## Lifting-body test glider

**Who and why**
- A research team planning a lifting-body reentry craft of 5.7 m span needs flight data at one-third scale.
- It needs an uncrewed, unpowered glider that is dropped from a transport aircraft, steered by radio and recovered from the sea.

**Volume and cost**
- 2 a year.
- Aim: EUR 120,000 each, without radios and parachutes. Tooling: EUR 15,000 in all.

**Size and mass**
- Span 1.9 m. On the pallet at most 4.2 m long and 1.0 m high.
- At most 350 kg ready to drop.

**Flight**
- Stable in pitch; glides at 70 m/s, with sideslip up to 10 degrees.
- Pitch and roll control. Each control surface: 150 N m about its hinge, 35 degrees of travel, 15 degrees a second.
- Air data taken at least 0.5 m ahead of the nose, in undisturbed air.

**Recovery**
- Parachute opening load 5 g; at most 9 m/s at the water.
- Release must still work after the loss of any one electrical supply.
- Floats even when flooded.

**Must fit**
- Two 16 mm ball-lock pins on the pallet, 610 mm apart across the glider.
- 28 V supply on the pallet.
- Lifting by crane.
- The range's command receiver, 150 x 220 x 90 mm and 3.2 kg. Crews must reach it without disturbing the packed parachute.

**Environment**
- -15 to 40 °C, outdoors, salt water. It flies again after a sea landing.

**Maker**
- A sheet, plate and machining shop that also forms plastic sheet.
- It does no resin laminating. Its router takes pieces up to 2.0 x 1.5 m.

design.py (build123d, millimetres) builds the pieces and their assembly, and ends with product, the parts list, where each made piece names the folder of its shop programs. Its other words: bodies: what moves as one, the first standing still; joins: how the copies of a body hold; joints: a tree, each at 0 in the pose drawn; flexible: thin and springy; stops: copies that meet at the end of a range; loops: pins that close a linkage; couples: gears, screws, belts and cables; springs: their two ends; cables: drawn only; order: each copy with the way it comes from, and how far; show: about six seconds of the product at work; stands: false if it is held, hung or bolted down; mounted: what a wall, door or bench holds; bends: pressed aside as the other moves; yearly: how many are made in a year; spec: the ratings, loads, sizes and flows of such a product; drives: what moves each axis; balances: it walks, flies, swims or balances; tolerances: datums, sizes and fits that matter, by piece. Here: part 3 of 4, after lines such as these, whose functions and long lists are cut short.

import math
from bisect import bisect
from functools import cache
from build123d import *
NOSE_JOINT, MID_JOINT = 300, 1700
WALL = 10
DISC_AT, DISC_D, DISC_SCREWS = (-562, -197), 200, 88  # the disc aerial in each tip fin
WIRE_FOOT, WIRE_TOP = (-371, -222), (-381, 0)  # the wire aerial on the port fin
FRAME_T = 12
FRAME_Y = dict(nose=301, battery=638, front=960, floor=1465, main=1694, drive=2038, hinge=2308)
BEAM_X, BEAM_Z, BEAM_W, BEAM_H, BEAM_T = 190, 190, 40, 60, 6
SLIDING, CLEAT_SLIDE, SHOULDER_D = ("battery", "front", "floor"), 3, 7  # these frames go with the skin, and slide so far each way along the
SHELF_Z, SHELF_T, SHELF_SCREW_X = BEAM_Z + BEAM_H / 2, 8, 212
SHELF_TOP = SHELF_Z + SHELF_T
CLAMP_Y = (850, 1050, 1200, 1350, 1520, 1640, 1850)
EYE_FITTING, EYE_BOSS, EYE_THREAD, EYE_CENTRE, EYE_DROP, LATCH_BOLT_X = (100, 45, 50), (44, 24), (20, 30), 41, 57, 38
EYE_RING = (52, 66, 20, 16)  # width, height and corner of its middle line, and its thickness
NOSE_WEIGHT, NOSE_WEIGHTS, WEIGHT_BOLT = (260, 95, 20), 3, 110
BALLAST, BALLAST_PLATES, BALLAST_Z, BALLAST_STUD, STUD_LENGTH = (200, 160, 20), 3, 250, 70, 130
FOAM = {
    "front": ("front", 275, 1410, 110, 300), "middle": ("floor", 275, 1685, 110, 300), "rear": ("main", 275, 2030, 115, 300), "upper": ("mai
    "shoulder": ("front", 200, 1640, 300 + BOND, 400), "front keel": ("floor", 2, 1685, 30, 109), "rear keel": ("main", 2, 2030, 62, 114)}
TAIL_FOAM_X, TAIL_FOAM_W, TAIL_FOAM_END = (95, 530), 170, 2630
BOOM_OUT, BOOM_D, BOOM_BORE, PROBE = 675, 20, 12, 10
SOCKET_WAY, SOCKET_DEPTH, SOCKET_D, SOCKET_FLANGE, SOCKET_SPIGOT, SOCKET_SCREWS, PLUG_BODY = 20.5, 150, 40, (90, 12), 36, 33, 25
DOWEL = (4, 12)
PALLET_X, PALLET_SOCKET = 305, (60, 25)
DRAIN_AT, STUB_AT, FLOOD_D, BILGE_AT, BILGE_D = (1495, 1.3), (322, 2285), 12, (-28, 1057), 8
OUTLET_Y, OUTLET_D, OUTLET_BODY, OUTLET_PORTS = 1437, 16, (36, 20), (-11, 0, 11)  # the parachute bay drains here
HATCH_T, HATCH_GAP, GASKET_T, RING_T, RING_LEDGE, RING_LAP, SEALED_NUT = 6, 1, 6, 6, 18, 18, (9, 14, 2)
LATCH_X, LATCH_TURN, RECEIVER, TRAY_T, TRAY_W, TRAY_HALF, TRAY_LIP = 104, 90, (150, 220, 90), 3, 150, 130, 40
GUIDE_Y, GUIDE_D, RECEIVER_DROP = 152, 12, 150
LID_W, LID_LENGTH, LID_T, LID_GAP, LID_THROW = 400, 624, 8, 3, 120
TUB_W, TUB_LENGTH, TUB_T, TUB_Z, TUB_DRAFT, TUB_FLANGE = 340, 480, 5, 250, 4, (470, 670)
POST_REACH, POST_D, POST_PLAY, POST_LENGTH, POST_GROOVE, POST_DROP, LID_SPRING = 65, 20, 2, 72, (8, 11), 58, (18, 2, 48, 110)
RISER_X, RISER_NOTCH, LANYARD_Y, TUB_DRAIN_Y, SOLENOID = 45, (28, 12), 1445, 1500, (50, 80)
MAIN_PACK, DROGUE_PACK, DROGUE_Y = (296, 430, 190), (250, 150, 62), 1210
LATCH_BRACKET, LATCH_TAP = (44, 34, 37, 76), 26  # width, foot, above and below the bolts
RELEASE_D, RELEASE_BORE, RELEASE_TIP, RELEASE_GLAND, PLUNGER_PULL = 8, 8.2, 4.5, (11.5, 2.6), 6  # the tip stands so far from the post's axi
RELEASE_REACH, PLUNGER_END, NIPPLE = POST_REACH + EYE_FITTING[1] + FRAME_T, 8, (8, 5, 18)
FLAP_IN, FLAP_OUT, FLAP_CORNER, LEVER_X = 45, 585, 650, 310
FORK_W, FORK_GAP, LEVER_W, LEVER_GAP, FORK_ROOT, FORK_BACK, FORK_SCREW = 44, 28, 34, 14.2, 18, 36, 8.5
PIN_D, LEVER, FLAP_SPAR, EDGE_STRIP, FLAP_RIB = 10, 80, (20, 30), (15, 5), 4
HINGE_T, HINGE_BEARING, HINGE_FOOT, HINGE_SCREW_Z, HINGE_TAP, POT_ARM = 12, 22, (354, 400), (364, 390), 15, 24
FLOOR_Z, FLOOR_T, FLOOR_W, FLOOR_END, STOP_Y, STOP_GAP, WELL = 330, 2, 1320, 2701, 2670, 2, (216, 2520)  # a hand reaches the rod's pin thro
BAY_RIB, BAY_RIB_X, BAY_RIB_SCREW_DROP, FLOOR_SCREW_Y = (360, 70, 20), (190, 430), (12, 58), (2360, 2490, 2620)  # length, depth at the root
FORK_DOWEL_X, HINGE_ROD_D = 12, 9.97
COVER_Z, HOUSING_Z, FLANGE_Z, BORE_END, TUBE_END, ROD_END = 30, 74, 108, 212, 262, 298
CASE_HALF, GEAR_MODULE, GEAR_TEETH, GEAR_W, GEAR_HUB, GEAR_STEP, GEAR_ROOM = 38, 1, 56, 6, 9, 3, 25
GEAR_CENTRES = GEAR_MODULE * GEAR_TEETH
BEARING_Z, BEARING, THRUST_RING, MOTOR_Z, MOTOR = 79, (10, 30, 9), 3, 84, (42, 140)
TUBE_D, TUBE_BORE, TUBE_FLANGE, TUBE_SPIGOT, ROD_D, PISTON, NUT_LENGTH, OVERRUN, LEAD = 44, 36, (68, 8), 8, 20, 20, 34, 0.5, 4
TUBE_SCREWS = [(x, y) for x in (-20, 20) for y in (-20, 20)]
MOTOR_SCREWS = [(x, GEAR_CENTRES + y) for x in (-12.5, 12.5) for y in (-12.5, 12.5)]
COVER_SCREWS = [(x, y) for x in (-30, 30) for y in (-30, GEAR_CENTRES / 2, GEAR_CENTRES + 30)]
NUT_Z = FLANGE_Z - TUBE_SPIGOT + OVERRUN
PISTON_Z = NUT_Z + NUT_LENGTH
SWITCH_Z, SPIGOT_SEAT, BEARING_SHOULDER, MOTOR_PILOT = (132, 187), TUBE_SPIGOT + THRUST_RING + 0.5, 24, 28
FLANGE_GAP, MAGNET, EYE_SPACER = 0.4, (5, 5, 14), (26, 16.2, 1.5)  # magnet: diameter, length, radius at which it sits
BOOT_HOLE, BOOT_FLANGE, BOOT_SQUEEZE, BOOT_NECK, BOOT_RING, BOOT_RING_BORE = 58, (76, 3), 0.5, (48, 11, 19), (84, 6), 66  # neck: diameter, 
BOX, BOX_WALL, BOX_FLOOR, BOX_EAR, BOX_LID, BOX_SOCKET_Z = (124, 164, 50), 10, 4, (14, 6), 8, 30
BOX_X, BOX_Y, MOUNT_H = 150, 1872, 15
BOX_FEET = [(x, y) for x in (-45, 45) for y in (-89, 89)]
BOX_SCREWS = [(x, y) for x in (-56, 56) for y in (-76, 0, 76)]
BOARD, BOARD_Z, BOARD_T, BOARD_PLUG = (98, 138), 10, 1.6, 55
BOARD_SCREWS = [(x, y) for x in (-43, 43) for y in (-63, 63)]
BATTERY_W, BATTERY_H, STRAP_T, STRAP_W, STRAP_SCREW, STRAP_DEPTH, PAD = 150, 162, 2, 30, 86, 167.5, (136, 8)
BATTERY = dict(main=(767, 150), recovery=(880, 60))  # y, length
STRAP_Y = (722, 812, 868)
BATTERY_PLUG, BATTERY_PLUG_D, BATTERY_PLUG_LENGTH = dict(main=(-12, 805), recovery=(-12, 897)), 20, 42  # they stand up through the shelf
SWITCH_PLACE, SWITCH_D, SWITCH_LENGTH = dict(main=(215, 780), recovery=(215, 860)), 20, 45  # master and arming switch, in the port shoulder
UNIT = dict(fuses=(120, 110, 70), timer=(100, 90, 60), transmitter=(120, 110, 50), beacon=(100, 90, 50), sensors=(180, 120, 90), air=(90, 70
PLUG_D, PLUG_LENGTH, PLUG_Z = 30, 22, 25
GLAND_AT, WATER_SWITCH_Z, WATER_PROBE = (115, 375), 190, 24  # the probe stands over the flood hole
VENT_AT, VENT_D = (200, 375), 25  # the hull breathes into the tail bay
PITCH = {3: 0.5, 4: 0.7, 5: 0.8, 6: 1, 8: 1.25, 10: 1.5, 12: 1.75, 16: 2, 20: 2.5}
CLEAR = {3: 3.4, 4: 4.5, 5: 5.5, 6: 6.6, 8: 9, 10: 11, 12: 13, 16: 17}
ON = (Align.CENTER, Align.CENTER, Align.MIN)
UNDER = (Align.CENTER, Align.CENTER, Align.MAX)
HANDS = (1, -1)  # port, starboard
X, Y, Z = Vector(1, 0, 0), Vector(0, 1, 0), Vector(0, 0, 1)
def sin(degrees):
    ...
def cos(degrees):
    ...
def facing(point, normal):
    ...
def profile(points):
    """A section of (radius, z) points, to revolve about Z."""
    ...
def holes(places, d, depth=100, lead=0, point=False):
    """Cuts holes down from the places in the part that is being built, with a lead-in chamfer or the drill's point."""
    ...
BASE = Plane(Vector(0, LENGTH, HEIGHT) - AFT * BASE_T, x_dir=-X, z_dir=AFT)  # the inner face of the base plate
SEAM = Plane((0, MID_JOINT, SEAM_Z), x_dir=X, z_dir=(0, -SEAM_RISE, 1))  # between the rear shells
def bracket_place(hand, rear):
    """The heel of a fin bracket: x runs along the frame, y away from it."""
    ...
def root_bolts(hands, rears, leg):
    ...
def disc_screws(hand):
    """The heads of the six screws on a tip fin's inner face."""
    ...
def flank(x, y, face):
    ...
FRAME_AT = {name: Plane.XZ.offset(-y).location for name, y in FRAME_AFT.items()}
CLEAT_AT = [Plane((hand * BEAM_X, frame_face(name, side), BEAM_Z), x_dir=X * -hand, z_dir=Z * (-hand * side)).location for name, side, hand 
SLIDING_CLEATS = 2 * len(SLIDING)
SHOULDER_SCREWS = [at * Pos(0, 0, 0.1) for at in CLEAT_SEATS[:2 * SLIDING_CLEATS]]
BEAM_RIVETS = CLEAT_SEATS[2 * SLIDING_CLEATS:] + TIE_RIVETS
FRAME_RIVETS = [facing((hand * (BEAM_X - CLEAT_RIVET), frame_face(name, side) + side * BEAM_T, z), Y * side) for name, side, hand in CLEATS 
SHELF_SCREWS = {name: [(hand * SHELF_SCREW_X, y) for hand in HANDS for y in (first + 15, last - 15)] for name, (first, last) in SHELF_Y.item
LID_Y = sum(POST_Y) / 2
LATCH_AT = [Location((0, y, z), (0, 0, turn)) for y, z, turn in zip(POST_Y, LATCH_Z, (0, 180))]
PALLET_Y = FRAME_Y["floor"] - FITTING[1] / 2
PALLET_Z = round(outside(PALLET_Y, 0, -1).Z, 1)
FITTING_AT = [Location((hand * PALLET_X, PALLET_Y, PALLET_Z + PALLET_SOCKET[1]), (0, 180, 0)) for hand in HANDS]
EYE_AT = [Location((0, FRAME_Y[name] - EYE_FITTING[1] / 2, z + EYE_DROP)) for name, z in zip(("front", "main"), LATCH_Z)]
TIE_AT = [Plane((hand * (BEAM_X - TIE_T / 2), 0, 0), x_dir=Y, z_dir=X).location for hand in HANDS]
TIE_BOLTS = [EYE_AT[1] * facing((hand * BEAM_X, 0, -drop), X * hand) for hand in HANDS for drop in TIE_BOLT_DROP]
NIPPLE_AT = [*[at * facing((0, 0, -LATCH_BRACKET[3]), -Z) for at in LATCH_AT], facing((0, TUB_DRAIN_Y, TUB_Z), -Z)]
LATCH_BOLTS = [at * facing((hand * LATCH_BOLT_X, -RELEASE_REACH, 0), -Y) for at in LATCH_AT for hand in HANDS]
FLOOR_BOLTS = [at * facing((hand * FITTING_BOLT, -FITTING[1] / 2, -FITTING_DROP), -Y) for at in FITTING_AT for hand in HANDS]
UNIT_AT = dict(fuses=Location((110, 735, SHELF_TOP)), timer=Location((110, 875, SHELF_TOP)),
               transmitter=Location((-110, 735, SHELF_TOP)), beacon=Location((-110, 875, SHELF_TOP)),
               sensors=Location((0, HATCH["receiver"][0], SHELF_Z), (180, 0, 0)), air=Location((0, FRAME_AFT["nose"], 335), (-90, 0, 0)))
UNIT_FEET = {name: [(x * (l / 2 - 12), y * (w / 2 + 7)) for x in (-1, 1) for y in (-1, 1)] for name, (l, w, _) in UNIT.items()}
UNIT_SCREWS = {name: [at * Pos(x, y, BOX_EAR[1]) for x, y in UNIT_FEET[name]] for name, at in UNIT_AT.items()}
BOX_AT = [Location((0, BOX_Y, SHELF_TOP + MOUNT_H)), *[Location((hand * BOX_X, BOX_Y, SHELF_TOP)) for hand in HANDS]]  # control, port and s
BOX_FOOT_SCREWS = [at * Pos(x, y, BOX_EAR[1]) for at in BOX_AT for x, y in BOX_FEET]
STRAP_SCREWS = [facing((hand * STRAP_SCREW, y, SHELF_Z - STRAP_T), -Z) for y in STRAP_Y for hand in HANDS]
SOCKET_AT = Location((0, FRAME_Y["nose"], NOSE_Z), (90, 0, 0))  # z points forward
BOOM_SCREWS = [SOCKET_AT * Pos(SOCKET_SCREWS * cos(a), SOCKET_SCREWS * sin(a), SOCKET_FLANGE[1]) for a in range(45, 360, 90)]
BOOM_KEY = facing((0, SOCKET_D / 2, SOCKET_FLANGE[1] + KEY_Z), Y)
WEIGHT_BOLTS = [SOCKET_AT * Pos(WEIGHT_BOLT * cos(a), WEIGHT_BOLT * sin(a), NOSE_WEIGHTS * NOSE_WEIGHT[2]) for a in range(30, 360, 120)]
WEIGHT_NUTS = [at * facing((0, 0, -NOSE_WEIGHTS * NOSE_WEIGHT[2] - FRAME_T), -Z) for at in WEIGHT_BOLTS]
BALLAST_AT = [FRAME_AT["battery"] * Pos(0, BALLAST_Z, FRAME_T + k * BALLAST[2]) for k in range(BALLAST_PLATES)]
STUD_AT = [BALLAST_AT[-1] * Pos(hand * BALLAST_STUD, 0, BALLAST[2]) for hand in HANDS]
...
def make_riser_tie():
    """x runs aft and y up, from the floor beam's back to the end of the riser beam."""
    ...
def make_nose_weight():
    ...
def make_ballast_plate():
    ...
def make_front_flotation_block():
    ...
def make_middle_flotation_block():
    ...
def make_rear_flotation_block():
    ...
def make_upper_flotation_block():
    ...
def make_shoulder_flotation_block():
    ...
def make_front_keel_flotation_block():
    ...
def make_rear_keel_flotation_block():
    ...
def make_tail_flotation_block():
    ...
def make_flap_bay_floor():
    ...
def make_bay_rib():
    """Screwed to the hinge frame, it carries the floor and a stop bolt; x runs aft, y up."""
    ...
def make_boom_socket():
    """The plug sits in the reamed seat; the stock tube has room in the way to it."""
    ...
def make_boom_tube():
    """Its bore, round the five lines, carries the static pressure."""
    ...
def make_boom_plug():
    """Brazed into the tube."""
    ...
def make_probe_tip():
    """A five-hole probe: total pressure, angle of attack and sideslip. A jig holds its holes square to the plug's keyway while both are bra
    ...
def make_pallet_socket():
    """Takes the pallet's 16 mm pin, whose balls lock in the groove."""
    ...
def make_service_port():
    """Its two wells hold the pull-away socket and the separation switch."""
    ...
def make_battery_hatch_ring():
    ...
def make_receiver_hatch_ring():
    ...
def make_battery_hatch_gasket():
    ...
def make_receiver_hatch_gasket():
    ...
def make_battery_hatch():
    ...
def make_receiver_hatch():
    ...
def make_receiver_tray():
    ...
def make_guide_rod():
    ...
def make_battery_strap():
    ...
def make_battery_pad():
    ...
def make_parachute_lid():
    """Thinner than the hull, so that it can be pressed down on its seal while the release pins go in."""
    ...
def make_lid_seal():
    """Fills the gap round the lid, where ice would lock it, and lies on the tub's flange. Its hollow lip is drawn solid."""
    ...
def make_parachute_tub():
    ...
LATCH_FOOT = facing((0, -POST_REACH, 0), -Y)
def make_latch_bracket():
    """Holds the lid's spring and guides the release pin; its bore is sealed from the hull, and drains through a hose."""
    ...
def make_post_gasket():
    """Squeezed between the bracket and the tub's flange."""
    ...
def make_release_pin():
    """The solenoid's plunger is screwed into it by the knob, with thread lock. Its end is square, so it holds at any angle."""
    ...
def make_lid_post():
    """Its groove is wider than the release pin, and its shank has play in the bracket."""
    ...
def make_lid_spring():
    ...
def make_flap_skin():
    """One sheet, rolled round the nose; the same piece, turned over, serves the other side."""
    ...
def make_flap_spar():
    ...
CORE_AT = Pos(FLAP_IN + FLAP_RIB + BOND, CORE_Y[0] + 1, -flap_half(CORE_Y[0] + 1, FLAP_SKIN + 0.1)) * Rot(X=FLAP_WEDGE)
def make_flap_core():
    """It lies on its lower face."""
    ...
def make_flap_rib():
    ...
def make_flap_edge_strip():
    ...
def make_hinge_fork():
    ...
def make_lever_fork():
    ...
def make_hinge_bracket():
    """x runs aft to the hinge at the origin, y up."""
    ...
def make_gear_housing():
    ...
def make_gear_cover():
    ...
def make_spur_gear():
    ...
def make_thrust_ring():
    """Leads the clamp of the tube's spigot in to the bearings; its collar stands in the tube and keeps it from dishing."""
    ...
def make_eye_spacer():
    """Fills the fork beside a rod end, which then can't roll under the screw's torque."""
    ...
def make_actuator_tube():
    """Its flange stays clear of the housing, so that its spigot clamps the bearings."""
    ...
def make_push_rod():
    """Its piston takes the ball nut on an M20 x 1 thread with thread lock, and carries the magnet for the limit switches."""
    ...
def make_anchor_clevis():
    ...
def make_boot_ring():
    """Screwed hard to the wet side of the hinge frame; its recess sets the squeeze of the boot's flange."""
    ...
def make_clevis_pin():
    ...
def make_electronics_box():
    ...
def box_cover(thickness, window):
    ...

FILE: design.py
def make_box_lid():
    return box_cover(BOX_LID, False)


def make_box_gasket():
    return box_cover(1.5, True)


def board():
    with BuildPart() as part:
        with BuildSketch():
            RectangleRounded(*BOARD, 6)
        extrude(amount=BOARD_T)
        holes([(x, y, BOARD_T) for x, y in BOARD_SCREWS], 3.2)
    return part.part


def make_control_board():
    return board()


def make_servo_board():
    return board()


# ================================================================ bought parts

def sleeve(outer, bore, length, start=0):
    with BuildPart() as part:
        with BuildSketch(Plane.XY.offset(start)):
            Circle(outer / 2)
            Circle(bore / 2, mode=Mode.SUBTRACT)
        extrude(amount=length)
    return part.part


def stepped(*steps, start=0, bore=0):
    """A round part from (diameter, length) steps that rise along z."""
    with BuildPart() as part:
        for d, length in steps:
            with Locations((0, 0, start)):
                Cylinder(d / 2, length, align=ON)
            start += length
        if bore:
            holes([(0, 0, start)], bore, 500)
    return part.part


HEAD = {3: (5.5, 2.5), 4: (7, 3), 5: (8.5, 4), 6: (10, 5), 8: (13, 6), 10: (16, 8), 12: (18, 10)}  # ISO 4762: head and key
FLATS = {6: 10, 8: 13, 10: 16, 12: 18, 16: 24, 20: 30}


def hexagon(flats, z):
    return Plane.XY.offset(z) * Face(Wire.make_polygon([Vector(cos(a), sin(a)) * (flats / 2 / cos(30)) for a in range(0, 360, 60)]))


@cache
def make_cap_screw(d, length):
    with BuildPart() as part:
        add(stepped((d, length), (HEAD[d][0], d), start=-length))
        extrude(hexagon(HEAD[d][1], d), -0.55 * d, mode=Mode.SUBTRACT)
    return part.part


@cache
def make_countersunk_screw(d, length):
    with BuildPart() as part:
        revolve(profile([(0, 0), (1.12 * d, 0), (d / 2, -0.62 * d), (d / 2, -length), (0, -length)]), Axis.Z)
        extrude(hexagon(0.6 * d, 0), -0.44 * d, mode=Mode.SUBTRACT)
    return part.part


@cache
def make_set_screw(d, length):
    with BuildPart() as part:
        revolve(profile([(0, 0), (d / 2, 0), (d / 2, 0.5 - length), (d / 2 - 0.5, -length), (0, -length)]), Axis.Z)
        extrude(hexagon(d / 2, 0), -0.55 * d, mode=Mode.SUBTRACT)
    return part.part


@cache
def make_nut(d, height):
    with BuildPart() as part:
        extrude(hexagon(FLATS[d], 0), height)
        holes([(0, 0, height)], d)
    return part.part


@cache
def make_lock_nut(d, height, collar):
    with BuildPart() as part:
        add(make_nut(d, height))
        add(sleeve(0.8 * FLATS[d], d, collar, height))
    return part.part


@cache
def make_sealed_nut():
    """It stands through ring and gasket, and the hatch is screwed hard against it; z points out of the hull."""
    body, flange, thickness = SEALED_NUT
    with BuildPart() as part:
        add(stepped((flange, thickness), (body, NUT_REACH), start=-NUT_REACH - thickness))
        holes([(0, 0, 0)], 5, 8)
    return part.part


def make_eye_nut():
    with BuildPart() as part:  # DIN 582 M6
        revolve(profile([(0, 0), (10, 0), (10, 4), (6, 8.5), (0, 8.5)]), Axis.Z)
        with Locations(Location((0, 0, 18.5), (90, 0, 0))):
            Torus(14, 4)
        holes([(0, 0, 12)], 6, 12)
    return part.part


def make_stop_bolt():
    with BuildPart() as part:
        extrude(hexagon(FLATS[6], 0), 4)
        Cylinder(3, 35, align=UNDER)
    return part.part


@cache
def make_shoulder_screw():
    with BuildPart() as part:
        add(stepped((5, 7), (SHOULDER_D, BEAM_T + 0.1), (11, 2.7), start=-BEAM_T - 7.1))
        with Locations((0, 0, 2.7)):
            Box(12, 1.2, 2.6, mode=Mode.SUBTRACT)
    return part.part


@cache
def make_ground_rod(d, length, lead):
    with BuildPart() as part:
        Cylinder(d / 2, length, align=ON)
        chamfer(part.edges().filter_by(GeomType.CIRCLE), lead)
    return part.part


@cache
def make_rivet(grip):
    with BuildPart() as part:
        revolve(profile([(0, 3), (2.5, 2.3), (4.35, 0), (2.5, 0), (2.5, -grip), (4.35, -grip), (2.5, -grip - 2.3), (0, -grip - 3)]), Axis.Z)
    return part.part


def make_e_clip():
    with BuildPart() as part:
        add(sleeve(16, 8, 1))
        with Locations((8, 0, 0)):
            Box(16, 6.5, 4, mode=Mode.SUBTRACT)
    return part.part


def make_eye_bolt():
    (d, length), (width, height, corner, bar) = EYE_THREAD, EYE_RING
    with BuildPart() as part:  # its swivel is not drawn
        with BuildSketch(Plane.XZ):
            with Locations((0, EYE_CENTRE)):
                RectangleRounded(width + bar, height + bar, corner + bar / 2)
                RectangleRounded(width - bar, height - bar, corner - bar / 2, mode=Mode.SUBTRACT)
        extrude(amount=bar / 2, both=True)
        fillet(part.edges().filter_by(lambda edge: abs(edge.center().Y) > 1), bar / 2 - 1)
        revolve(profile([(0, -length), (d / 2, -length), (d / 2, 0), (20, 0), (20, 7), (12, 14), (0, 14)]), Axis.Z)
    return part.part


def make_ball(bore=PIN_D):
    with BuildPart() as part:
        with BuildSketch(Plane.XZ):
            Circle(9.5)
            with Locations((bore / 2, 0)):
                Rectangle(10, 14, align=(Align.MIN, Align.CENTER), mode=Mode.INTERSECT)
        revolve(axis=Axis.Z)
    return part.part


def make_ball_race():
    with BuildPart() as part:
        with BuildSketch(Plane.XZ):
            Rectangle(HINGE_BEARING / 2 + 0.025, 10.5, align=(Align.MIN, Align.CENTER))
            Circle(9.54, mode=Mode.SUBTRACT)
        revolve(axis=Axis.Z)
    return part.part


def make_rod_end():
    """The eye lies along x at the origin, the M10 shank points up z. Ball and housing are drawn as one."""
    with BuildPart() as part:
        Cylinder(14, 10.5, rotation=(0, 90, 0))
        add(make_ball(), rotation=(0, 90, 0))
        with Locations((0, 0, 10)):
            Cylinder(5, 38, align=ON)
        holes([facing((10, 0, 0), X)], PIN_D)
    return part.part


def with_flat(part_so_far):
    with BuildPart() as part:
        add(part_so_far)
        with Locations((4.5, 0, GEAR_W + GEAR_HUB / 2)):
            Box(2, 10, 8, align=(Align.MIN, Align.CENTER, Align.CENTER), mode=Mode.SUBTRACT)
    return part.part


def make_ball_screw():
    journal = BEARING_Z + 2 * BEARING[2] - GEAR_Z
    return with_flat(stepped((8, 10.5), (BEARING[0], journal - 0.5), (15, THRUST_RING - 0.2), (12, 105), start=-10))


def make_motor_shaft():
    return with_flat(stepped((BEARING[0] - 0.02, MOTOR_Z - GEAR_Z + 15)))


def make_gearmotor():
    with BuildPart() as part:
        add(stepped((MOTOR_PILOT - 0.03, 2), (MOTOR[0], 50), (MOTOR[0] - 2, 60), (MOTOR[0], MOTOR[1] - 110), start=-2))
        holes([facing((0, 0, -2), -Z)], BEARING[0] + 0.04, 17.1)
        holes([facing((x, y - GEAR_CENTRES, 0), -Z) for x, y in MOTOR_SCREWS], 4, 8)
        with Locations(facing((0, 18, MOTOR[1] - 15), Y)):
            Cylinder(8, 13, align=ON)
    return part.part


def make_limit_switch():
    with BuildPart() as part:
        add(sleeve(TUBE_D + 3, TUBE_D, 10))
        with Locations((0, -TUBE_D / 2 - 5, 0)):
            Box(24, 8, 10, align=ON)
    return part.part


def make_boot():
    """Its flange is clamped to the hinge frame and its neck to the tube; the fold between them takes the actuator's swing."""
    bore, hole, (flange, thickness), (neck, first, last) = 0.95 * TUBE_D / 2, BOOT_HOLE / 2, BOOT_FLANGE, BOOT_NECK
    with BuildPart() as part:
        revolve(profile([(hole, 0), (flange / 2, 0), (flange / 2, thickness), (hole + 1.5, thickness), (hole + 1.5, first), (neck / 2, first), (neck / 2, last), (bore, last),
                         (bore, first - 1.5), (hole, first - 1.5)]), Axis.Z)
    return part.part


def make_hose_clip():
    neck, first, last = BOOT_NECK
    with BuildPart() as part:
        add(sleeve(neck + 1.6, neck, last - first - 1, first + 0.5))
        with Locations((neck / 2 + 4.5, 0, (first + last) / 2)):
            Box(8, 18, last - first - 1)
    return part.part


def make_potentiometer():
    with BuildPart() as part:
        Cylinder(15, 8, align=ON)
        with BuildSketch():
            SlotCenterPoint((-POT_ARM / 2, 0), (0, 0), 9)
        extrude(amount=4)
        holes([(0, 0, 10)], 16.1)
        holes([(-POT_ARM, 0, 10)], CLEAR[3])
    return part.part


def make_potentiometer_rotor():
    with BuildPart() as part:
        add(sleeve(16, PIN_D, 12.2, 1.5))
        holes([POT_HUB], 3, 8)
    return part.part


def make_unit(name):
    """A sealed unit on a foot plate, with a keyed plug on each side."""
    length, width, height = UNIT[name]
    with BuildPart() as part:
        with BuildSketch():
            RectangleRounded(length, width + 28, 5)
        extrude(amount=BOX_EAR[1])
        with BuildSketch():
            RectangleRounded(length, width, 5)
        extrude(amount=height)
        with Locations((0, 0, PLUG_Z)):
            Cylinder(PLUG_D / 2, length + 2 * PLUG_LENGTH, rotation=(0, 90, 0))
        holes([(x, y, BOX_EAR[1]) for x, y in UNIT_FEET[name]], CLEAR[5])
    return part.part


def make_battery(name):
    length = BATTERY[name][1]
    with BuildPart() as part:
        Box(BATTERY_W + 2 * STRAP_T, length, BATTERY_H, align=UNDER)
        with Locations(*[(hand * (BATTERY_W / 2 + 5), y - BATTERY[name][0]) for hand in HANDS for y in STRAP_Y]):
            Box(10, STRAP_W + 0.4, BATTERY_H, align=UNDER, mode=Mode.SUBTRACT)
        with Locations(*[(hand * BATTERY_W / 2, 0, -BATTERY_H) for hand in HANDS]):
            Box(6, length, 6, rotation=(0, 45, 0), mode=Mode.SUBTRACT)
        with Locations(Vector(BATTERY_PLUG[name]) - Y * BATTERY[name][0]):
            Cylinder(BATTERY_PLUG_D / 2, BATTERY_PLUG_LENGTH, align=ON)
    return part.part


def make_receiver():
    with BuildPart() as part:
        with BuildSketch():
            RectangleRounded(*RECEIVER[:2], 6)
        extrude(amount=RECEIVER[2])
        with Locations(facing((-RECEIVER[0] / 2, 0, 65), -X)):
            Cylinder(PLUG_D / 2, 14, align=ON)
        holes([facing((x, y, 0), -Z) for x, y in TRAY_SCREWS], 5, 8)
    return part.part


def make_cam_latch():
    with BuildPart() as part:
        Cylinder(9, HATCH_T, align=ON)
        with BuildSketch(Plane.XY.offset(HATCH_T)):
            SlotOverall(52, 24, rotation=90)
        extrude(amount=RING_Z + RING_T - HATCH_T - 0.05)
        holes([(0, 0, 20)], 10.1)
        holes([(0, 0, 3.05)], 14.2)
        holes([(0, y, 20) for y in LATCH_EARS], 5)
    return part.part


def make_cam_latch_tongue():
    with BuildPart() as part:
        add(stepped((14, 3), (10, RING_Z + RING_T - 3)))
        with BuildSketch(Plane.XY.offset(RING_Z + RING_T)):
            SlotCenterPoint((12, 0), (0, 0), 18)
        extrude(amount=5)
        Box(2, 11, 4, mode=Mode.SUBTRACT)
    return part.part


def make_solenoid():
    return stepped((16, 10), SOLENOID, start=-10, bore=12.1)


def make_solenoid_plunger():
    """It stays at either end of its stroke. The knob frees the lid without power, and shoots the pin once the lid is pressed down."""
    return stepped((5, PLUNGER_PULL), (12, PLUNGER_END + SOLENOID[1]), (20, 8), start=-PLUNGER_END - PLUNGER_PULL)


def make_hose_nipple():
    d, length, tail = NIPPLE
    with BuildPart() as part:
        add(stepped((d, length), (6.5, tail), start=-length))
        extrude(hexagon(FLATS[8], 0), 4)
        holes([(0, 0, tail)], 4.5)
    return part.part


def make_drain_outlet():
    """Flush with the belly; z points out of the hull."""
    end = -RING_Z - OUTLET_BODY[1]
    with BuildPart() as part:
        add(stepped(OUTLET_BODY, (OUTLET_D - 0.1, RING_Z), start=end))
        holes([(0, 0, 0)], 10, RING_Z + 5)
        holes([(0, 0, -RING_Z - 3)], OUTLET_BODY[0] - 4, 6)
        holes([facing((0, y, end), -Z) for y in OUTLET_PORTS], NIPPLE[0], OUTLET_BODY[1] - 6)
    return part.part


def make_hull_switch():
    """Key or safety pin goes into its face, and is taken out before flight."""
    with BuildPart() as part:
        add(stepped((SWITCH_D, SWITCH_LENGTH), (28, 2), start=-SWITCH_LENGTH))
        holes([(0, 0, 2)], 6, 12)
    return part.part


def make_pack(length, width, height):
    with BuildPart() as part:
        Box(length, width, height, align=ON)
        fillet(part.edges(), min(30, height / 2 - 4))
    return part.part

def make_rubber_mount():
    with BuildPart() as part:
        add(stepped((5, SHELF_T), (14, MOUNT_H), start=-SHELF_T))
        holes([(0, 0, MOUNT_H)], 5, 6.5)
    return part.part


def make_disc_aerial():
    with BuildPart() as part:
        add(stepped((12, 3), (DISC_D, 8), start=-11))
        holes([(DISC_SCREWS * sin(60 * k), DISC_SCREWS * cos(60 * k), 0) for k in range(6)], 4, 8)
    return part.part


def make_wire_aerial():
    way = flank(*WIRE_FOOT, -1).inverse() * flank(*WIRE_TOP, -1)
    with BuildPart() as part:
        add(stepped((8, 10), (12, 6), start=-10))
        with Locations(facing((0, 0, 3), way.position)):
            Cylinder(2, way.position.length, align=ON)
    return part.part


def make_cable_clamp():
    with BuildPart() as part:
        with BuildSketch(Plane.XZ):
            RectangleRounded(38, BEAM_H - 2 * BEAM_T - 0.4, 3)
            RectangleRounded(35, BEAM_H - 2 * BEAM_T - 3.4, 2, mode=Mode.SUBTRACT)
        extrude(amount=6, both=True)
    return part.part


def make_o_ring(bore, cord):
    with BuildPart() as part:
        Torus((bore + cord) / 2, cord / 2)
    return part.part


def make_gland():
    with BuildPart() as part:
        add(stepped((16, 8), (15.2, 7), (21.2, 18), start=-8))
        extrude(hexagon(19, 0), 3.5)
        holes([(0, 0, 25)], 8)
    return part.part


# ================================================================ the vehicle

def within(frames, *places):
    """Each of the places in each of the frames."""
    return [frame * (at if isinstance(at, Location) else Pos(*at)) for frame in frames for at in places]


def level(points, z):
    return [(x, y, z) for x, y in points]


def heads_down(points, z=0):
    return [facing((x, y, z), -Z) for x, y in points]


def sides(z):
    return [Location((0, 0, z), (0, turn, 0)) for turn in (0, 180)]


SCREWS = {  # size, length, places; stainless A4-70, set with medium thread lock in metal, and with sealant where they pass the skin or the hinge frame
    "Shelf screw": (6, 14, [Pos(x, y, SHELF_TOP) for screws in SHELF_SCREWS.values() for x, y in screws]),
    "Latch bolt": (10, 80, LATCH_BOLTS),
    "Tie bolt": (12, 30, TIE_BOLTS),
    "Weight bolt": (12, NOSE_WEIGHTS * NOSE_WEIGHT[2] + 30, WEIGHT_BOLTS),
    "Rib screw": (6, 25, BAY_RIB_SCREWS),
    "Floor screw": (5, 12, [Pos(x, y, FLOOR_Z + FLOOR_T) for x in RIBS_X for y in FLOOR_SCREW_Y]),
    "Boot screw": (4, 16, BOOT_RING_SCREWS),
    "Floor bolt": (10, 50, FLOOR_BOLTS),
    "Tip bracket bolt": (10, 16, root_bolts(HANDS, [0], 0) + root_bolts(HANDS, [1], 0)),
    "Centre bracket bolt": (8, 16, root_bolts([0], [0, 1], 0)),
    "Tip fin bolt": (10, 16, root_bolts(HANDS, [0, 1], 1)),
    "Centre fin bolt": (8, 16, root_bolts([0], [0, 1], 1)),
    "Boom screw": (6, 20, BOOM_SCREWS),
    "Unit screw": (5, 12, [at for screws in UNIT_SCREWS.values() for at in screws]),
    "Strap screw": (5, 8, STRAP_SCREWS),
    "Guide screw": (8, 16, within(GUIDE_AT, (0, 0, SHELF_T)) + within(GUIDE_AT, facing((0, 0, -GUIDE_LENGTH - GUIDE_WASHER[2]), -Z))),
    "Box screw": (5, 12, BOX_FOOT_SCREWS),
    "Lid screw": (4, 16, within(BOX_AT, *level(BOX_SCREWS, BOX[2] + 1.2 + BOX_LID))),
    "Board screw": (3, 6, within(BOX_AT, *level(BOARD_SCREWS, BOARD_Z + BOARD_T))),
    "Hinge screw": (6, 25, HINGE_SCREWS),
    "Fork screw": (8, 25, within(FLAP_AT, *[facing((x, FORK_ROOT + 8, z), -Y) for x in FORK_X for z in (-FORK_SCREW, FORK_SCREW)])),
    "Potentiometer screw": (3, 12, within(POT_AT, (-POT_ARM, 0, 4))),
    "Clevis screw": (6, 20, ANCHOR_SCREWS),
    "Tube screw": (5, 16, within(ACTUATOR_AT, *level(TUBE_SCREWS, FLANGE_Z + TUBE_FLANGE[1]))),
    "Cover screw": (5, 45, within(ACTUATOR_AT, *level(COVER_SCREWS, FLANGE_Z))),
    "Motor screw": (4, 16, within(ACTUATOR_AT, *heads_down(MOTOR_SCREWS, HOUSING_Z)))}
SUNK_SCREWS = {
    "Hatch screw": (5, 12, within([HATCH_AT["battery"]], *heads_down(HATCH_SCREWS)) + sum(TOP_SCREWS.values(), [])),
    "Lanyard screw": (6, 16, [LANYARD]),
    "Carrier screw": (5, 16, within([HATCH_AT["receiver"]], *heads_down(CARRIER_SCREWS))),
    "Aerial screw": (4, 10, [fin * at for fin, hand in zip(FIN_AT, HANDS) for at in disc_screws(hand)])}
SET_SCREWS = {
    "Bilge plug": (BILGE_D, HATCH_T, [HATCH_AT["receiver"] * BILGE_PLUG]),
    "Hinge set screw": (5, 12, within(LEVER_AT, facing(((LEVER_W + LEVER_GAP) / 4, -PIN_D / 2 - 12, 0), -Y))),
    "Hub set screw": (3, 3, within(POT_AT, POT_HUB)),
    "Gear set screw": (4, 6, within(ACTUATOR_AT, *within(GEAR_AT, facing((10.5, 0, GEAR_W + GEAR_HUB / 2), X))))}
FASTENERS = {**SCREWS, **SUNK_SCREWS, **SET_SCREWS}
SEATS = {name: places for name, (_, _, places) in FASTENERS.items()} | {"Beam rivet": BEAM_RIVETS, "Frame rivet": FRAME_RIVETS, "Shoulder screw": SHOULDER_SCREWS}

if __name__ == "__main__":
    screw = {name: (make_cap_screw if name in SCREWS else make_countersunk_screw if name in SUNK_SCREWS else make_set_screw)(d, length) for name, (d, length, _) in FASTENERS.items()}
    assembly = Compound(children=[
        Location() * make_nose_cap(),  # Nose cap-1
        Location() * make_front_upper_shell(),  # Front upper shell-1
        Location() * make_front_lower_shell(),  # Front lower shell-1
        SEAM.location * make_rear_upper_shell(),  # Rear upper shell-1
        SEAM.location * make_rear_lower_shell(),  # Rear lower shell-1
        BASE.location * make_base_plate(),  # Base plate-1
        FRAME_AT["nose"] * make_nose_frame(),  # Nose frame-1
        FRAME_AT["battery"] * make_battery_frame(),  # Battery frame-1
        FRAME_AT["front"] * make_front_frame(),  # Front frame-1
        FRAME_AT["floor"] * make_floor_frame(),  # Floor frame-1
        FRAME_AT["main"] * make_main_frame(),  # Main frame-1
        FRAME_AT["drive"] * make_drive_frame(),  # Drive frame-1
        FRAME_AT["hinge"] * make_hinge_frame(),  # Hinge frame-1
        Location() * make_bead("nose"),  # Nose frame bead-1
        Location() * make_bead("battery"),  # Battery frame bead-1
        Location() * make_bead("front"),  # Front frame bead-1
        Location() * make_bead("floor"),  # Floor frame bead-1
        Location() * make_bead("main"),  # Main frame bead-1
        Location() * make_bead("drive"),  # Drive frame bead-1
        Location() * make_bead("hinge"),  # Hinge frame bead-1
        Location() * make_joint_strip(NOSE_JOINT),  # Nose joint strip-1
        Location() * make_joint_strip(MID_JOINT),  # Mid joint strip-1
        Location() * make_seam_strip("front", 1),  # Port front seam strip-1
        Location() * make_seam_strip("front", -1),  # Starboard front seam strip-1
        Location() * make_seam_strip("rear", 1),  # Port rear seam strip-1
        Location() * make_seam_strip("rear", -1),  # Starboard rear seam strip-1
        Location() * make_seam_strip("tail", 1),  # Port tail seam strip-1
        Location() * make_seam_strip("tail", -1),  # Starboard tail seam strip-1
        *[at * make_floor_beam() for at in within(sides(BEAM_Z), (BEAM_X, 0, 0))],  # Floor beam
        *[at * make_sliding_cleat() for at in CLEAT_AT[:SLIDING_CLEATS]],  # Sliding cleat
        *[at * make_shoulder_screw() for at in SHOULDER_SCREWS],  # Shoulder screw
        *[at * make_cleat() for at in CLEAT_AT[SLIDING_CLEATS:]],  # Cleat
        *[at * make_rivet(2 * BEAM_T) for at in BEAM_RIVETS],  # Beam rivet
        *[at * make_rivet(BEAM_T + FRAME_T) for at in FRAME_RIVETS],  # Frame rivet
        *[Pos(hand * (BEAM_X + BEAM_T + 19.1), y, BEAM_Z) * make_cable_clamp() for hand in HANDS for y in CLAMP_Y],  # Cable clamp
        Pos(0, 0, SHELF_Z) * make_battery_shelf(),  # Battery shelf-1
        Pos(0, 0, SHELF_Z) * make_receiver_bridge(),  # Receiver bridge-1
        Pos(0, 0, SHELF_Z) * make_equipment_shelf(),  # Equipment shelf-1
        *[at * make_load_fitting() for at in FITTING_AT],  # Load fitting
        EYE_AT[0] * make_eye_fitting(),  # Eye fitting-1
        EYE_AT[1] * make_riser_beam(),  # Riser beam-1
        *[at * make_riser_tie() for at in TIE_AT],  # Riser tie
        *[at * make_eye_bolt() for at in EYE_AT],  # Eye bolt
        *[Pos(hand * PALLET_X, PALLET_Y, PALLET_Z) * make_pallet_socket() for hand in HANDS],  # Pallet socket
        *[at * make_ballast_plate() for at in BALLAST_AT],  # Ballast plate
        *[SOCKET_AT * Pos(0, 0, k * NOSE_WEIGHT[2]) * make_nose_weight() for k in range(NOSE_WEIGHTS)],  # Nose weight
        *[at * stepped((12, STUD_LENGTH), start=-STUD_LENGTH) for at in within(STUD_AT, (0, 0, STUD_LENGTH - FRAME_T - BALLAST_PLATES * BALLAST[2]))],  # Ballast stud
        *[at * sleeve(24, 13, 2.5) for at in STUD_AT + WEIGHT_NUTS],  # Ballast washer
        *[at * make_lock_nut(12, 10.8, 3.6) for at in within(STUD_AT + WEIGHT_NUTS, (0, 0, 2.5))],  # Ballast nut
        *[at * make_front_flotation_block() for at in sides(sum(FOAM["front"][3:]) / 2)],  # Front flotation block
        *[at * make_middle_flotation_block() for at in sides(sum(FOAM["middle"][3:]) / 2)],  # Middle flotation block
        *[at * make_rear_flotation_block() for at in sides(sum(FOAM["rear"][3:]) / 2)],  # Rear flotation block
        *[at * make_upper_flotation_block() for at in sides(sum(FOAM["upper"][3:]) / 2)],  # Upper flotation block
        *[at * make_shoulder_flotation_block() for at in sides(sum(FOAM["shoulder"][3:]) / 2)],  # Shoulder flotation block
        *[at * make_front_keel_flotation_block() for at in sides(sum(FOAM["front keel"][3:]) / 2)],  # Front keel flotation block
        *[at * make_rear_keel_flotation_block() for at in sides(sum(FOAM["rear keel"][3:]) / 2)],  # Rear keel flotation block
        *[Pos(hand * x, 0, 0) * make_tail_flotation_block() for hand in HANDS for x in TAIL_FOAM_X],  # Tail flotation block
        Pos(0, 0, FLOOR_Z) * make_flap_bay_floor(),  # Flap bay floor-1
        *[at * make_bay_rib() for at in BAY_RIB_AT],  # Bay rib
        FIN_AT[0] * make_port_fin_outer_skin(),  # Port fin outer skin-1
        FIN_AT[0] * make_port_fin_inner_skin(),  # Port fin inner skin-1
        FIN_AT[1] * make_starboard_fin_outer_skin(),  # Starboard fin outer skin-1
        FIN_AT[1] * make_starboard_fin_inner_skin(),  # Starboard fin inner skin-1
        *[at * make_tip_fin_spar() for at in FIN_AT[:2]],  # Tip fin spar
        *[at * make_tip_fin_port_core() for at in FIN_AT[:2]],  # Tip fin port core
        *[at * make_tip_fin_starboard_core() for at in FIN_AT[:2]],  # Tip fin starboard core
        *[at * make_tip_fin_rib() for at in within(FIN_AT[:2], Rot(90, 0, 0))],  # Tip fin rib
        FIN_AT[2] * make_centre_fin_port_skin(),  # Centre fin port skin-1
        FIN_AT[2] * make_centre_fin_starboard_skin(),  # Centre fin starboard skin-1
        FIN_AT[2] * make_centre_fin_spar(),  # Centre fin spar-1
        FIN_AT[2] * make_centre_fin_port_core(),  # Centre fin port core-1
        FIN_AT[2] * make_centre_fin_starboard_core(),  # Centre fin starboard core-1
        FIN_AT[2] * Rot(90, 0, 0) * make_centre_fin_rib(),  # Centre fin rib-1
        *[bracket_place(hand, 0) * make_front_fin_bracket() for hand in HANDS],  # Front fin bracket
        *[bracket_place(hand, 1) * make_rear_fin_bracket() for hand in HANDS],  # Rear fin bracket
        *[bracket_place(0, rear) * make_centre_fin_bracket() for rear in (0, 1)],  # Centre fin bracket
        *[at * make_disc_aerial() for at in DISC_PLACES],  # Disc aerial
        FIN_AT[0] * flank(*WIRE_FOOT, -1) * make_wire_aerial(),  # Wire aerial-1
        STUB * stepped((16, 22), (26, 4), (14, 26), start=-22),  # Stub aerial-1
        STUB * Pos(0, 0, -WALL - 8.2) * make_nut(16, 8),  # Aerial nut-1
        SOCKET_AT * make_boom_socket(),  # Boom socket-1
        SOCKET_AT * BOOM_KEY * Pos(0, 0, 0.3 - DOWEL[1]) * make_ground_rod(*DOWEL, 0.4),  # Boom key-1
        SOCKET_AT * Pos(0, 0, SOCKET_FLANGE[1]) * make_boom_plug(),  # Boom plug-1
        SOCKET_AT * Pos(0, 0, SOCKET_FLANGE[1] + PLUG_BODY) * make_boom_tube(),  # Boom tube-1
        SOCKET_AT * Pos(0, 0, FRAME_Y["nose"] + BOOM_OUT - PROBE) * make_probe_tip(),  # Probe tip-1
        SOCKET_AT * Pos(0, 0, -FRAME_T - 3) * sleeve(30, 17, 3),  # Boom washer-1
        SOCKET_AT * Pos(0, 0, -FRAME_T - 17.8) * make_nut(16, 14.8),  # Boom nut-1
        PORT * make_service_port(),  # Service port-1
        WELL_AT[0] * stepped((30, 11), (16, 18), start=-11),  # Pull-away socket-1
        WELL_AT[1] * stepped((10, 7), (24, 4), (16, 18), start=-11),  # Separation switch-1
        DRAIN * stepped((19.9, 12), (26, 1.5), start=-12),  # Drain plug-1
        OUTLET * make_drain_outlet(),  # Drain outlet-1
        *[at * make_hose_nipple() for at in NIPPLE_AT],  # Hose nipple
        SWITCH_AT["main"] * make_hull_switch(),  # Master switch-1
        SWITCH_AT["recovery"] * make_hull_switch(),  # Arming switch-1
        *[at * make_nut(SWITCH_D, 10) for at in within(SWITCH_AT.values(), (0, 0, -WALL - 11.1))],  # Switch nut
        HATCH_AT["battery"] * Pos(0, 0, RING_Z) * make_battery_hatch_ring(),  # Battery hatch ring-1
        HATCH_AT["battery"] * Pos(0, 0, RING_Z - GASKET_T) * make_battery_hatch_gasket(),  # Battery hatch gasket-1
        HATCH_AT["battery"] * make_battery_hatch(),  # Battery hatch-1
        HATCH_AT["receiver"] * Pos(0, 0, RING_Z) * make_receiver_hatch_ring(),  # Receiver hatch ring-1
        HATCH_AT["receiver"] * Pos(0, 0, RING_Z - GASKET_T) * make_receiver_hatch_gasket(),  # Receiver hatch gasket-1
        HATCH_AT["receiver"] * make_receiver_hatch(),  # Receiver hatch-1
        Location() * make_nose_hatch_ring(),  # Nose hatch ring-1
        Location() * make_top_gasket("Nose"),  # Nose hatch gasket-1
        Location() * make_nose_hatch(),  # Nose hatch-1
        SEAM.location * make_equipment_hatch_ring(),  # Equipment hatch ring-1
        SEAM.location * make_top_gasket("Equipment"),  # Equipment hatch gasket-1
        SEAM.location * make_equipment_hatch(),  # Equipment hatch-1
        SEAM.location * make_port_drive_hatch_ring(),  # Port drive hatch ring-1
        SEAM.location * make_top_gasket("Port drive"),  # Port drive hatch gasket-1
        SEAM.location * make_port_drive_hatch(),  # Port drive hatch-1
        SEAM.location * make_starboard_drive_hatch_ring(),  # Starboard drive hatch ring-1
        SEAM.location * make_top_gasket("Starboard drive"),  # Starboard drive hatch gasket-1
        SEAM.location * make_starboard_drive_hatch(),  # Starboard drive hatch-1
        *[at * make_sealed_nut() for at in within(SEATS["Hatch screw"], (0, 0, -HATCH_T - 0.08))],  # Sealed nut
        TRAY_AT * make_receiver_tray(),  # Receiver tray-1
        RECEIVER_AT * make_receiver(),  # Command receiver-1
        *[at * make_guide_rod() for at in GUIDE_AT],  # Guide rod
        *[at * sleeve(*GUIDE_WASHER) for at in within(GUIDE_AT, (0, 0, -GUIDE_LENGTH - GUIDE_WASHER[2]))],  # Guide washer
        *[at * stepped(GUIDE_BUSH[2:], GUIDE_BUSH[:2], bore=GUIDE_D - 0.4) for at in within(GUIDE_AT, (0, 0, RECEIVER_DROP - GUIDE_LENGTH))],  # Guide bush
        *[at * make_cam_latch() for at in CAM_LATCH_AT],  # Cam latch
        *[at * make_cam_latch_tongue() for at in CAM_LATCH_AT],  # Cam latch tongue
        Pos(0, BATTERY["main"][0], SHELF_Z) * make_battery("main"),  # Main battery-1
        Pos(0, BATTERY["recovery"][0], SHELF_Z) * make_battery("recovery"),  # Recovery battery-1
        *[Pos(0, y, SHELF_Z) * make_battery_strap() for y in STRAP_Y],  # Battery strap
        *[Pos(0, y, SHELF_Z - STRAP_DEPTH) * make_battery_pad() for y in STRAP_Y],  # Battery pad
        UNIT_AT["fuses"] * make_unit("fuses"),  # Fuse and relay box-1
        UNIT_AT["timer"] * make_unit("timer"),  # Recovery timer-1
        UNIT_AT["transmitter"] * make_unit("transmitter"),  # Telemetry transmitter-1
        UNIT_AT["beacon"] * make_unit("beacon"),  # Beacon-1
        UNIT_AT["sensors"] * make_unit("sensors"),  # Gyro package-1
        UNIT_AT["air"] * make_unit("air"),  # Air data unit-1
        *[at * make_rubber_mount() for at in within(BOX_AT[:1], *level(BOX_FEET, -MOUNT_H))],  # Rubber mount
        *[at * make_electronics_box() for at in BOX_AT],  # Electronics box
        *[at * make_box_gasket() for at in within(BOX_AT, (0, 0, BOX[2]))],  # Box gasket
        *[at * make_box_lid() for at in within(BOX_AT, (0, 0, BOX[2] + 1.2))],  # Box lid
        *[at * stepped((24, BOX_WALL), (PLUG_D, PLUG_LENGTH), start=-BOX_WALL) for at in BOX_PLUGS],  # Box connector
        BOX_AT[0] * Pos(0, 0, BOARD_Z) * make_control_board(),  # Control board-1
        *[at * make_servo_board() for at in within(BOX_AT[1:], (0, 0, BOARD_Z))],  # Servo board
        *[at * make_gland() for at in GLANDS],  # Cable gland
        WATER_SWITCH * stepped((8, WATER_PROBE), (16, FRAME_T), (24, 22), start=-FRAME_T - WATER_PROBE),  # Water switch-1
        *[at * stepped((VENT_D, 10), (34, 16), start=-10) for at in VENTS],  # Hull vent
        Location() * make_parachute_tub(),  # Parachute tub-1
        Location() * make_parachute_lid(),  # Parachute lid-1
        Location() * make_lid_seal(),  # Lid seal-1
        *[at * make_latch_bracket() for at in LATCH_AT],  # Latch bracket
        *[at * make_post_gasket() for at in within(LATCH_AT, (0, 0, LATCH_BRACKET[2]))],  # Post gasket
        *[at * make_lid_post() for at in within(LATCH_AT, (0, 0, POST_DROP))],  # Lid post
        *[at * make_lid_spring() for at in within(LATCH_AT, (0, 0, POST_DROP - POST_LENGTH - LID_SPRING[2]))],  # Lid spring
        *[at * make_solenoid() for at in SOLENOID_AT],  # Solenoid
        *[at * make_solenoid_plunger() for at in SOLENOID_AT],  # Solenoid plunger
        *[at * make_release_pin() for at in within(SOLENOID_AT, (0, 0, -PLUNGER_END))],  # Release pin
        *[at * make_o_ring(RELEASE_D, 2) for at in within(LATCH_AT, LATCH_FOOT * Pos(0, 0, -RELEASE_GLAND[1] / 2))],  # Pin O-ring
        LANYARD * facing((0, 0, -LID_T - 0.05), -Z) * make_eye_nut(),  # Lanyard eye-1
        Pos(0, LID_Y, TUB_Z + TUB_T) * make_pack(*MAIN_PACK),  # Main parachute-1
        Pos(0, DROGUE_Y, TUB_Z + TUB_T + MAIN_PACK[2]) * make_pack(*DROGUE_PACK),  # Drogue parachute-1
        *[at * make_flap_skin() for at in FLAP_AT],  # Flap skin
        *[at * make_flap_spar() for at in FLAP_AT],  # Flap spar
        *[at * make_flap_core() for at in within(FLAP_AT, CORE_AT)],  # Flap core
        *[at * make_flap_rib() for at in within(FLAP_AT, *RIB_AT)],  # Flap rib
        *[at * make_flap_edge_strip() for at in FLAP_AT],  # Flap edge strip
        *[at * make_hinge_fork() for at in within(FLAP_AT, (FORK_X[0], 0, 0), (FORK_X[2], 0, 0))],  # Hinge fork
        *[at * make_lever_fork() for at in LEVER_AT],  # Lever fork
        *[at * make_ground_rod(*DOWEL, 0.4) for at in within(within(FLAP_AT, *FORK_DOWELS), (0, 0, -DOWEL[1] / 2))],  # Fork dowel
        *[at * make_ground_rod(HINGE_ROD_D, FLAP_OUT - FLAP_IN, 1) for at in within(FLAP_AT, facing((FLAP_IN, 0, 0), X))],  # Hinge rod
        *[at * make_hinge_bracket() for at in HINGE_AT],  # Hinge bracket
        *[at * make_ball_race() for at in HINGE_AT],  # Hinge bearing race
        *[at * make_ball() for at in HINGE_AT],  # Hinge bearing ball
        *[at * make_potentiometer() for at in POT_AT],  # Potentiometer
        *[at * make_potentiometer_rotor() for at in POT_AT],  # Potentiometer rotor
        *[Pos(x, STOP_Y, STOP_TOP - 4) * make_stop_bolt() for x in RIBS_X],  # Stop bolt

        *[Pos(x, STOP_Y, FLOOR_Z + FLOOR_T) * make_nut(6, 3) for x in RIBS_X],  # Stop nut
        *[at * make_anchor_clevis() for at in ACTUATOR_AT],  # Anchor clevis
        *[at * make_clevis_pin() for at in PIN_AT],  # Clevis pin
        *[at * make_e_clip() for at in within(PIN_AT, (0, 0, -LEVER_W - 1.25))],  # Pin clip
        *[at * make_rod_end() for at in within(ACTUATOR_AT, *EYES)],  # Rod end
        *[at * make_eye_spacer() for at in within(ACTUATOR_AT, *EYE_SIDES)],  # Eye spacer
        *[at * make_nut(10, 5) for at in within(ACTUATOR_AT, (0, 0, COVER_Z - 5), (0, 0, ROD_END))],  # Rod end nut
        *[at * make_gear_cover() for at in within(ACTUATOR_AT, (0, 0, COVER_Z))],  # Gear cover
        *[at * make_gear_housing() for at in within(ACTUATOR_AT, (0, 0, HOUSING_Z))],  # Gear housing
        *[at * make_spur_gear() for at in within(ACTUATOR_AT, *GEAR_AT)],  # Spur gear
        *[at * make_lock_nut(8, 6.8, 2.4) for at in within(ACTUATOR_AT, facing((0, 0, GEAR_Z), -Z))],  # Gear nut
        *[at * sleeve(BEARING[1], 20.1, BEARING[2]) for at in within(ACTUATOR_AT, (0, 0, BEARING_Z), (0, 0, BEARING_Z + BEARING[2]))],  # Screw bearing outer ring
        *[at * sleeve(20, BEARING[0], BEARING[2]) for at in within(ACTUATOR_AT, (0, 0, BEARING_Z), (0, 0, BEARING_Z + BEARING[2]))],  # Screw bearing inner ring
        *[at * make_thrust_ring() for at in within(ACTUATOR_AT, (0, 0, BEARING_Z + 2 * BEARING[2]))],  # Thrust ring
        *[at * make_ball_screw() for at in within(ACTUATOR_AT, GEAR_AT[0])],  # Ball screw
        *[at * stepped((26, NUT_LENGTH), (20, 10), bore=12.1) for at in within(ACTUATOR_AT, (0, 0, NUT_Z))],  # Ball nut
        *[at * make_push_rod() for at in within(ACTUATOR_AT, (0, 0, PISTON_Z))],  # Push rod
        *[at * stepped(MAGNET[:2]) for at in within(ACTUATOR_AT, (0, -MAGNET[2], PISTON_Z + 0.1))],  # Piston magnet
        *[at * make_actuator_tube() for at in within(ACTUATOR_AT, (0, 0, FLANGE_Z))],  # Actuator tube
        *[at * make_o_ring(41, 2) for at in within(ACTUATOR_AT, (0, 0, FLANGE_Z - 3.75))],  # Tube O-ring
        *[at * sleeve(24.05, ROD_D + 0.02, 25) for at in within(ACTUATOR_AT, (0, 0, TUBE_END - 31))],  # Rod bush
        *[at * sleeve(28.2, ROD_D - 0.4, 6) for at in within(ACTUATOR_AT, (0, 0, TUBE_END - 6))],  # Rod wiper
        *[at * make_limit_switch() for at in within(ACTUATOR_AT, *[(0, 0, z) for z in SWITCH_Z])],  # Limit switch
        *[at * make_gearmotor() for at in within(ACTUATOR_AT, (0, GEAR_CENTRES, MOTOR_Z))],  # Gearmotor
        *[at * make_motor_shaft() for at in within(ACTUATOR_AT, GEAR_AT[1])],  # Gearmotor shaft
        *[at * make_boot() for at in BOOT_AT],  # Boot
        *[at * make_boot_ring() for at in BOOT_AT],  # Boot ring
        *[at * make_hose_clip() for at in BOOT_AT],  # Boot clip
        *[at * screw["Shelf screw"] for at in SEATS["Shelf screw"]],  # Shelf screw
        *[at * screw["Latch bolt"] for at in SEATS["Latch bolt"]],  # Latch bolt
        *[at * screw["Tie bolt"] for at in SEATS["Tie bolt"]],  # Tie bolt
        *[at * screw["Weight bolt"] for at in SEATS["Weight bolt"]],  # Weight bolt
        *[at * screw["Rib screw"] for at in SEATS["Rib screw"]],  # Rib screw
        *[at * screw["Floor screw"] for at in SEATS["Floor screw"]],  # Floor screw
        *[at * screw["Boot screw"] for at in SEATS["Boot screw"]],  # Boot screw
        *[at * screw["Floor bolt"] for at in SEATS["Floor bolt"]],  # Floor bolt
        *[at * screw["Tip bracket bolt"] for at in SEATS["Tip bracket bolt"]],  # Tip bracket bolt
        *[at * screw["Centre bracket bolt"] for at in SEATS["Centre bracket bolt"]],  # Centre bracket bolt
        *[at * screw["Tip fin bolt"] for at in SEATS["Tip fin bolt"]],  # Tip fin bolt
        *[at * screw["Centre fin bolt"] for at in SEATS["Centre fin bolt"]],  # Centre fin bolt
        *[at * screw["Boom screw"] for at in SEATS["Boom screw"]],  # Boom screw
        *[at * screw["Unit screw"] for at in SEATS["Unit screw"]],  # Unit screw
        *[at * screw["Strap screw"] for at in SEATS["Strap screw"]],  # Strap screw
        *[at * screw["Guide screw"] for at in SEATS["Guide screw"]],  # Guide screw
        *[at * screw["Box screw"] for at in SEATS["Box screw"]],  # Box screw
        *[at * screw["Lid screw"] for at in SEATS["Lid screw"]],  # Lid screw
        *[at * screw["Board screw"] for at in SEATS["Board screw"]],  # Board screw
        *[at * screw["Hinge screw"] for at in SEATS["Hinge screw"]],  # Hinge screw
        *[at * screw["Fork screw"] for at in SEATS["Fork screw"]],  # Fork screw
        *[at * screw["Potentiometer screw"] for at in SEATS["Potentiometer screw"]],  # Potentiometer screw
        *[at * screw["Clevis screw"] for at in SEATS["Clevis screw"]],  # Clevis screw
        *[at * screw["Tube screw"] for at in SEATS["Tube screw"]],  # Tube screw
        *[at * screw["Cover screw"] for at in SEATS["Cover screw"]],  # Cover screw
        *[at * screw["Motor screw"] for at in SEATS["Motor screw"]],  # Motor screw
        *[at * screw["Hatch screw"] for at in SEATS["Hatch screw"]],  # Hatch screw
        *[at * screw["Lanyard screw"] for at in SEATS["Lanyard screw"]],  # Lanyard screw
        *[at * screw["Carrier screw"] for at in SEATS["Carrier screw"]],  # Carrier screw
        *[at * screw["Aerial screw"] for at in SEATS["Aerial screw"]],  # Aerial screw
        *[at * screw["Bilge plug"] for at in SEATS["Bilge plug"]],  # Bilge plug
        *[at * screw["Hinge set screw"] for at in SEATS["Hinge set screw"]],  # Hinge set screw
        *[at * screw["Gear set screw"] for at in SEATS["Gear set screw"]],  # Gear set screw
        *[at * screw["Hub set screw"] for at in SEATS["Hub set screw"]],  # Hub set screw
    ])


# ================================================================ the product

ORANGE, GREY, WHITE = "#f0401c paint", "#3c4044 paint", "#dcdcd4 paint"
PLATE, SHEET, STAINLESS, ANODISED = "aluminium 6061-T6", "aluminium 5052-H32", "stainless steel 316", "anodised aluminium"
SIDES = ("port", "starboard")


def thread(male, d, first, last, pitch=None):
    ends = [[0, 0, z] if isinstance(z, (int, float)) else list(z) for z in (first, last)]
    return {"male": male, "d": d, "pitch": pitch or PITCH[d], "from": ends[0], "to": ends[1]}


def sockets(d, points, first, last):
    return [thread(False, d, (x, y, first), (x, y, last)) for x, y in points]


def made(material, finish, *names, **more):
    return {name: {"folder": name.lower().replace(" ", "_"), "material": material, "finish": finish, **more} for name in names}


def bought(title, finish, grams, *names, **more):
    return {name: {"bought": title, "finish": finish, "grams": grams, **more} for name in names}


def copies(name, *numbers):
    return [f"{name}-{n}" for n in numbers or [1]]


def span(name, first, last):
    return copies(name, *range(first, last + 1))


def share(name, each, side):
    """The copies of a piece that belong to the port (0) or the starboard (1) side."""
    return span(name, side * each + 1, (side + 1) * each)


def pairs(kind, firsts, seconds):
    """Joins each of the firsts to its fellow among the seconds, or to the only one."""
    return [[a, b, kind] for a, b in zip(firsts, seconds if len(seconds) > 1 else seconds * len(firsts))]


def xyz(at):
    return [round(v, 3) for v in (at.position if isinstance(at, Location) else Vector(at))]


def put(names, way=None, travel=60, **more):
    return {"put": [names] if isinstance(names, str) else names, **({"from": xyz(way), "travel": travel} if way is not None else {}), **more}


def drive_in(name, first=1, last=None, via=None):
    """Steps that bring fasteners in along their own axes; via: the way by which they get there."""
    ways = {}
    for n in range(first, (last or len(SEATS[name])) + 1):
        ways.setdefault(tuple(xyz(SEATS[name][n - 1].z_axis.direction)), []).append(n)
    travel = FASTENERS.get(name, (0, 20))[1] + 5
    return [put(copies(name, *numbers), path=[xyz(Vector(way) * travel), xyz(via)]) if via else put(copies(name, *numbers), way, travel) for way, numbers in ways.items()]


def group(name, way, travel, *steps, **more):
    return [{"group": name, "steps": list(steps)}, put("@" + name, way, travel, **more)]


def actuator_steps(side):
    n, hand = side + 1, HANDS[side]
    one = lambda name: f"{name}-{n}"
    screw_gear, motor_gear = share("Spur gear", 2, side)
    rings = zip(share("Screw bearing outer ring", 2, side), share("Screw bearing inner ring", 2, side))
    (rear_eye, rod_eye), (rear_nut, rod_nut) = share("Rod end", 2, side), share("Rod end nut", 2, side)
    spacers = share("Eye spacer", 4, side)
    each = lambda name, count: drive_in(name, side * count + 1, n * count)
    return group(
        f"{SIDES[side]} actuator", Y, 80, put(one("Gear housing")), *[put(list(pair), Y, 40) for pair in rings], put(one("Thrust ring"), Y, 20),
        put([one("Ball screw"), one("Ball nut")], Y, 70), put([one("Gearmotor"), one("Gearmotor shaft")], Y, 60), *each("Motor screw", 4),
        put(screw_gear, -Y, 35), *drive_in("Gear set screw", 2 * n - 1, 2 * n - 1), put(one("Gear nut"), -Y, 15), put(motor_gear, -Y, 35), *drive_in("Gear set screw", 2 * n, 2 * n),
        put(one("Gear cover"), -Y, 40), *each("Cover screw", 6),
        *group(f"{SIDES[side]} rod", Y, 90, put(one("Push rod")), put(one("Piston magnet"), -Y, 10)),
        *group(f"{SIDES[side]} tube", Y, 220, put(one("Actuator tube")), put(one("Tube O-ring"), -Y, 10), put(one("Rod bush"), Y, 40), put(one("Rod wiper"), Y, 10)),
        *each("Tube screw", 4), put(share("Limit switch", 2, side), Y, 150),
        *group(f"{SIDES[side]} rear eye", -Y, 30, put(rear_eye), put(rear_nut, Y, 30), put(spacers[0], X, 10), put(spacers[1], -X, 10)),
        *group(f"{SIDES[side]} rod eye", Y, 30, put(rod_eye), put(rod_nut, -Y, 30), put(spacers[2], X, 10), put(spacers[3], -X, 10))) + pin_steps(2 * n - 1, hand)


def pin_steps(n, hand):
    return [put(f"Clevis pin-{n}", X * hand, 45), put(f"Pin clip-{n}", -PIN_AT[n - 1].x_axis.direction, 20)]


def flap_steps(side):
    n, out, name = side + 1, X * HANDS[side], SIDES[side]
    one, chord = lambda name: f"{name}-{n}", FLAP.y_axis.direction
    steps = [put(one("Flap skin")), put(one("Flap spar"), -out, 560), put(one("Flap core"), -out, 620), put(f"Flap rib-{2 * n - 1}", -out, 10), put(f"Flap rib-{2 * n}", out, 20),
             put(one("Flap edge strip"), chord, 20), put(share("Fork dowel", 6, side), -chord), put(share("Hinge fork", 2, side) + [one("Lever fork")], -chord), *drive_in("Fork screw", 6 * n - 5, 6 * n)]
    for k in range(3 * n - 2, 3 * n + 1):
        sensor = [put([one("Potentiometer"), one("Potentiometer rotor")], -out, 20), *drive_in("Potentiometer screw", n, n)] * (k % 3 == 1)
        steps += group(f"hinge {k}", -chord, 60, put(f"Hinge bracket-{k}"), put([f"Hinge bearing race-{k}", f"Hinge bearing ball-{k}"], X, 20), *sensor)
    return group(f"{name} flap", Z, 150, *steps, put(one("Hinge rod"), out, 560), *drive_in("Hinge set screw", n, n), *drive_in("Hub set screw", n, n)) + drive_in("Hinge screw", 6 * n - 5, 6 * n)


def fin_steps(k, skins):
    kind, n = ("Centre", 1) if k == 2 else ("Tip", k + 1)
    plane = Plane(FIN_AT[k])
    steps = [put(f"{kind} fin spar-{n}"), put(f"{kind} fin port core-{n}", plane.z_dir), put(f"{kind} fin starboard core-{n}", -plane.z_dir), put(f"{kind} fin rib-{n}", plane.y_dir, 20)]
    for skin_name, face in zip(skins, (1, -1)):
        way = plane.z_dir * face
        if "inner" in skin_name:
            wire = [put("Wire aerial-1", (FIN_AT[0] * flank(*WIRE_FOOT, -1)).z_axis.direction, 20)] * (k == 0)
            steps += group(skin_name.lower(), way, 80, put(skin_name + "-1"), put(f"Disc aerial-{n}", -way, 30), *drive_in("Aerial screw", 6 * n - 5, 6 * n), *wire)
        else:
            steps.append(put(skin_name + "-1", way, 80))
    return group(f"fin {k + 1}", Y.cross(plane.z_dir) * -1, 400, *steps) + drive_in(f"{kind} fin bolt", 4 * n - 3, 4 * n, via=Y.cross(plane.z_dir) * 300)
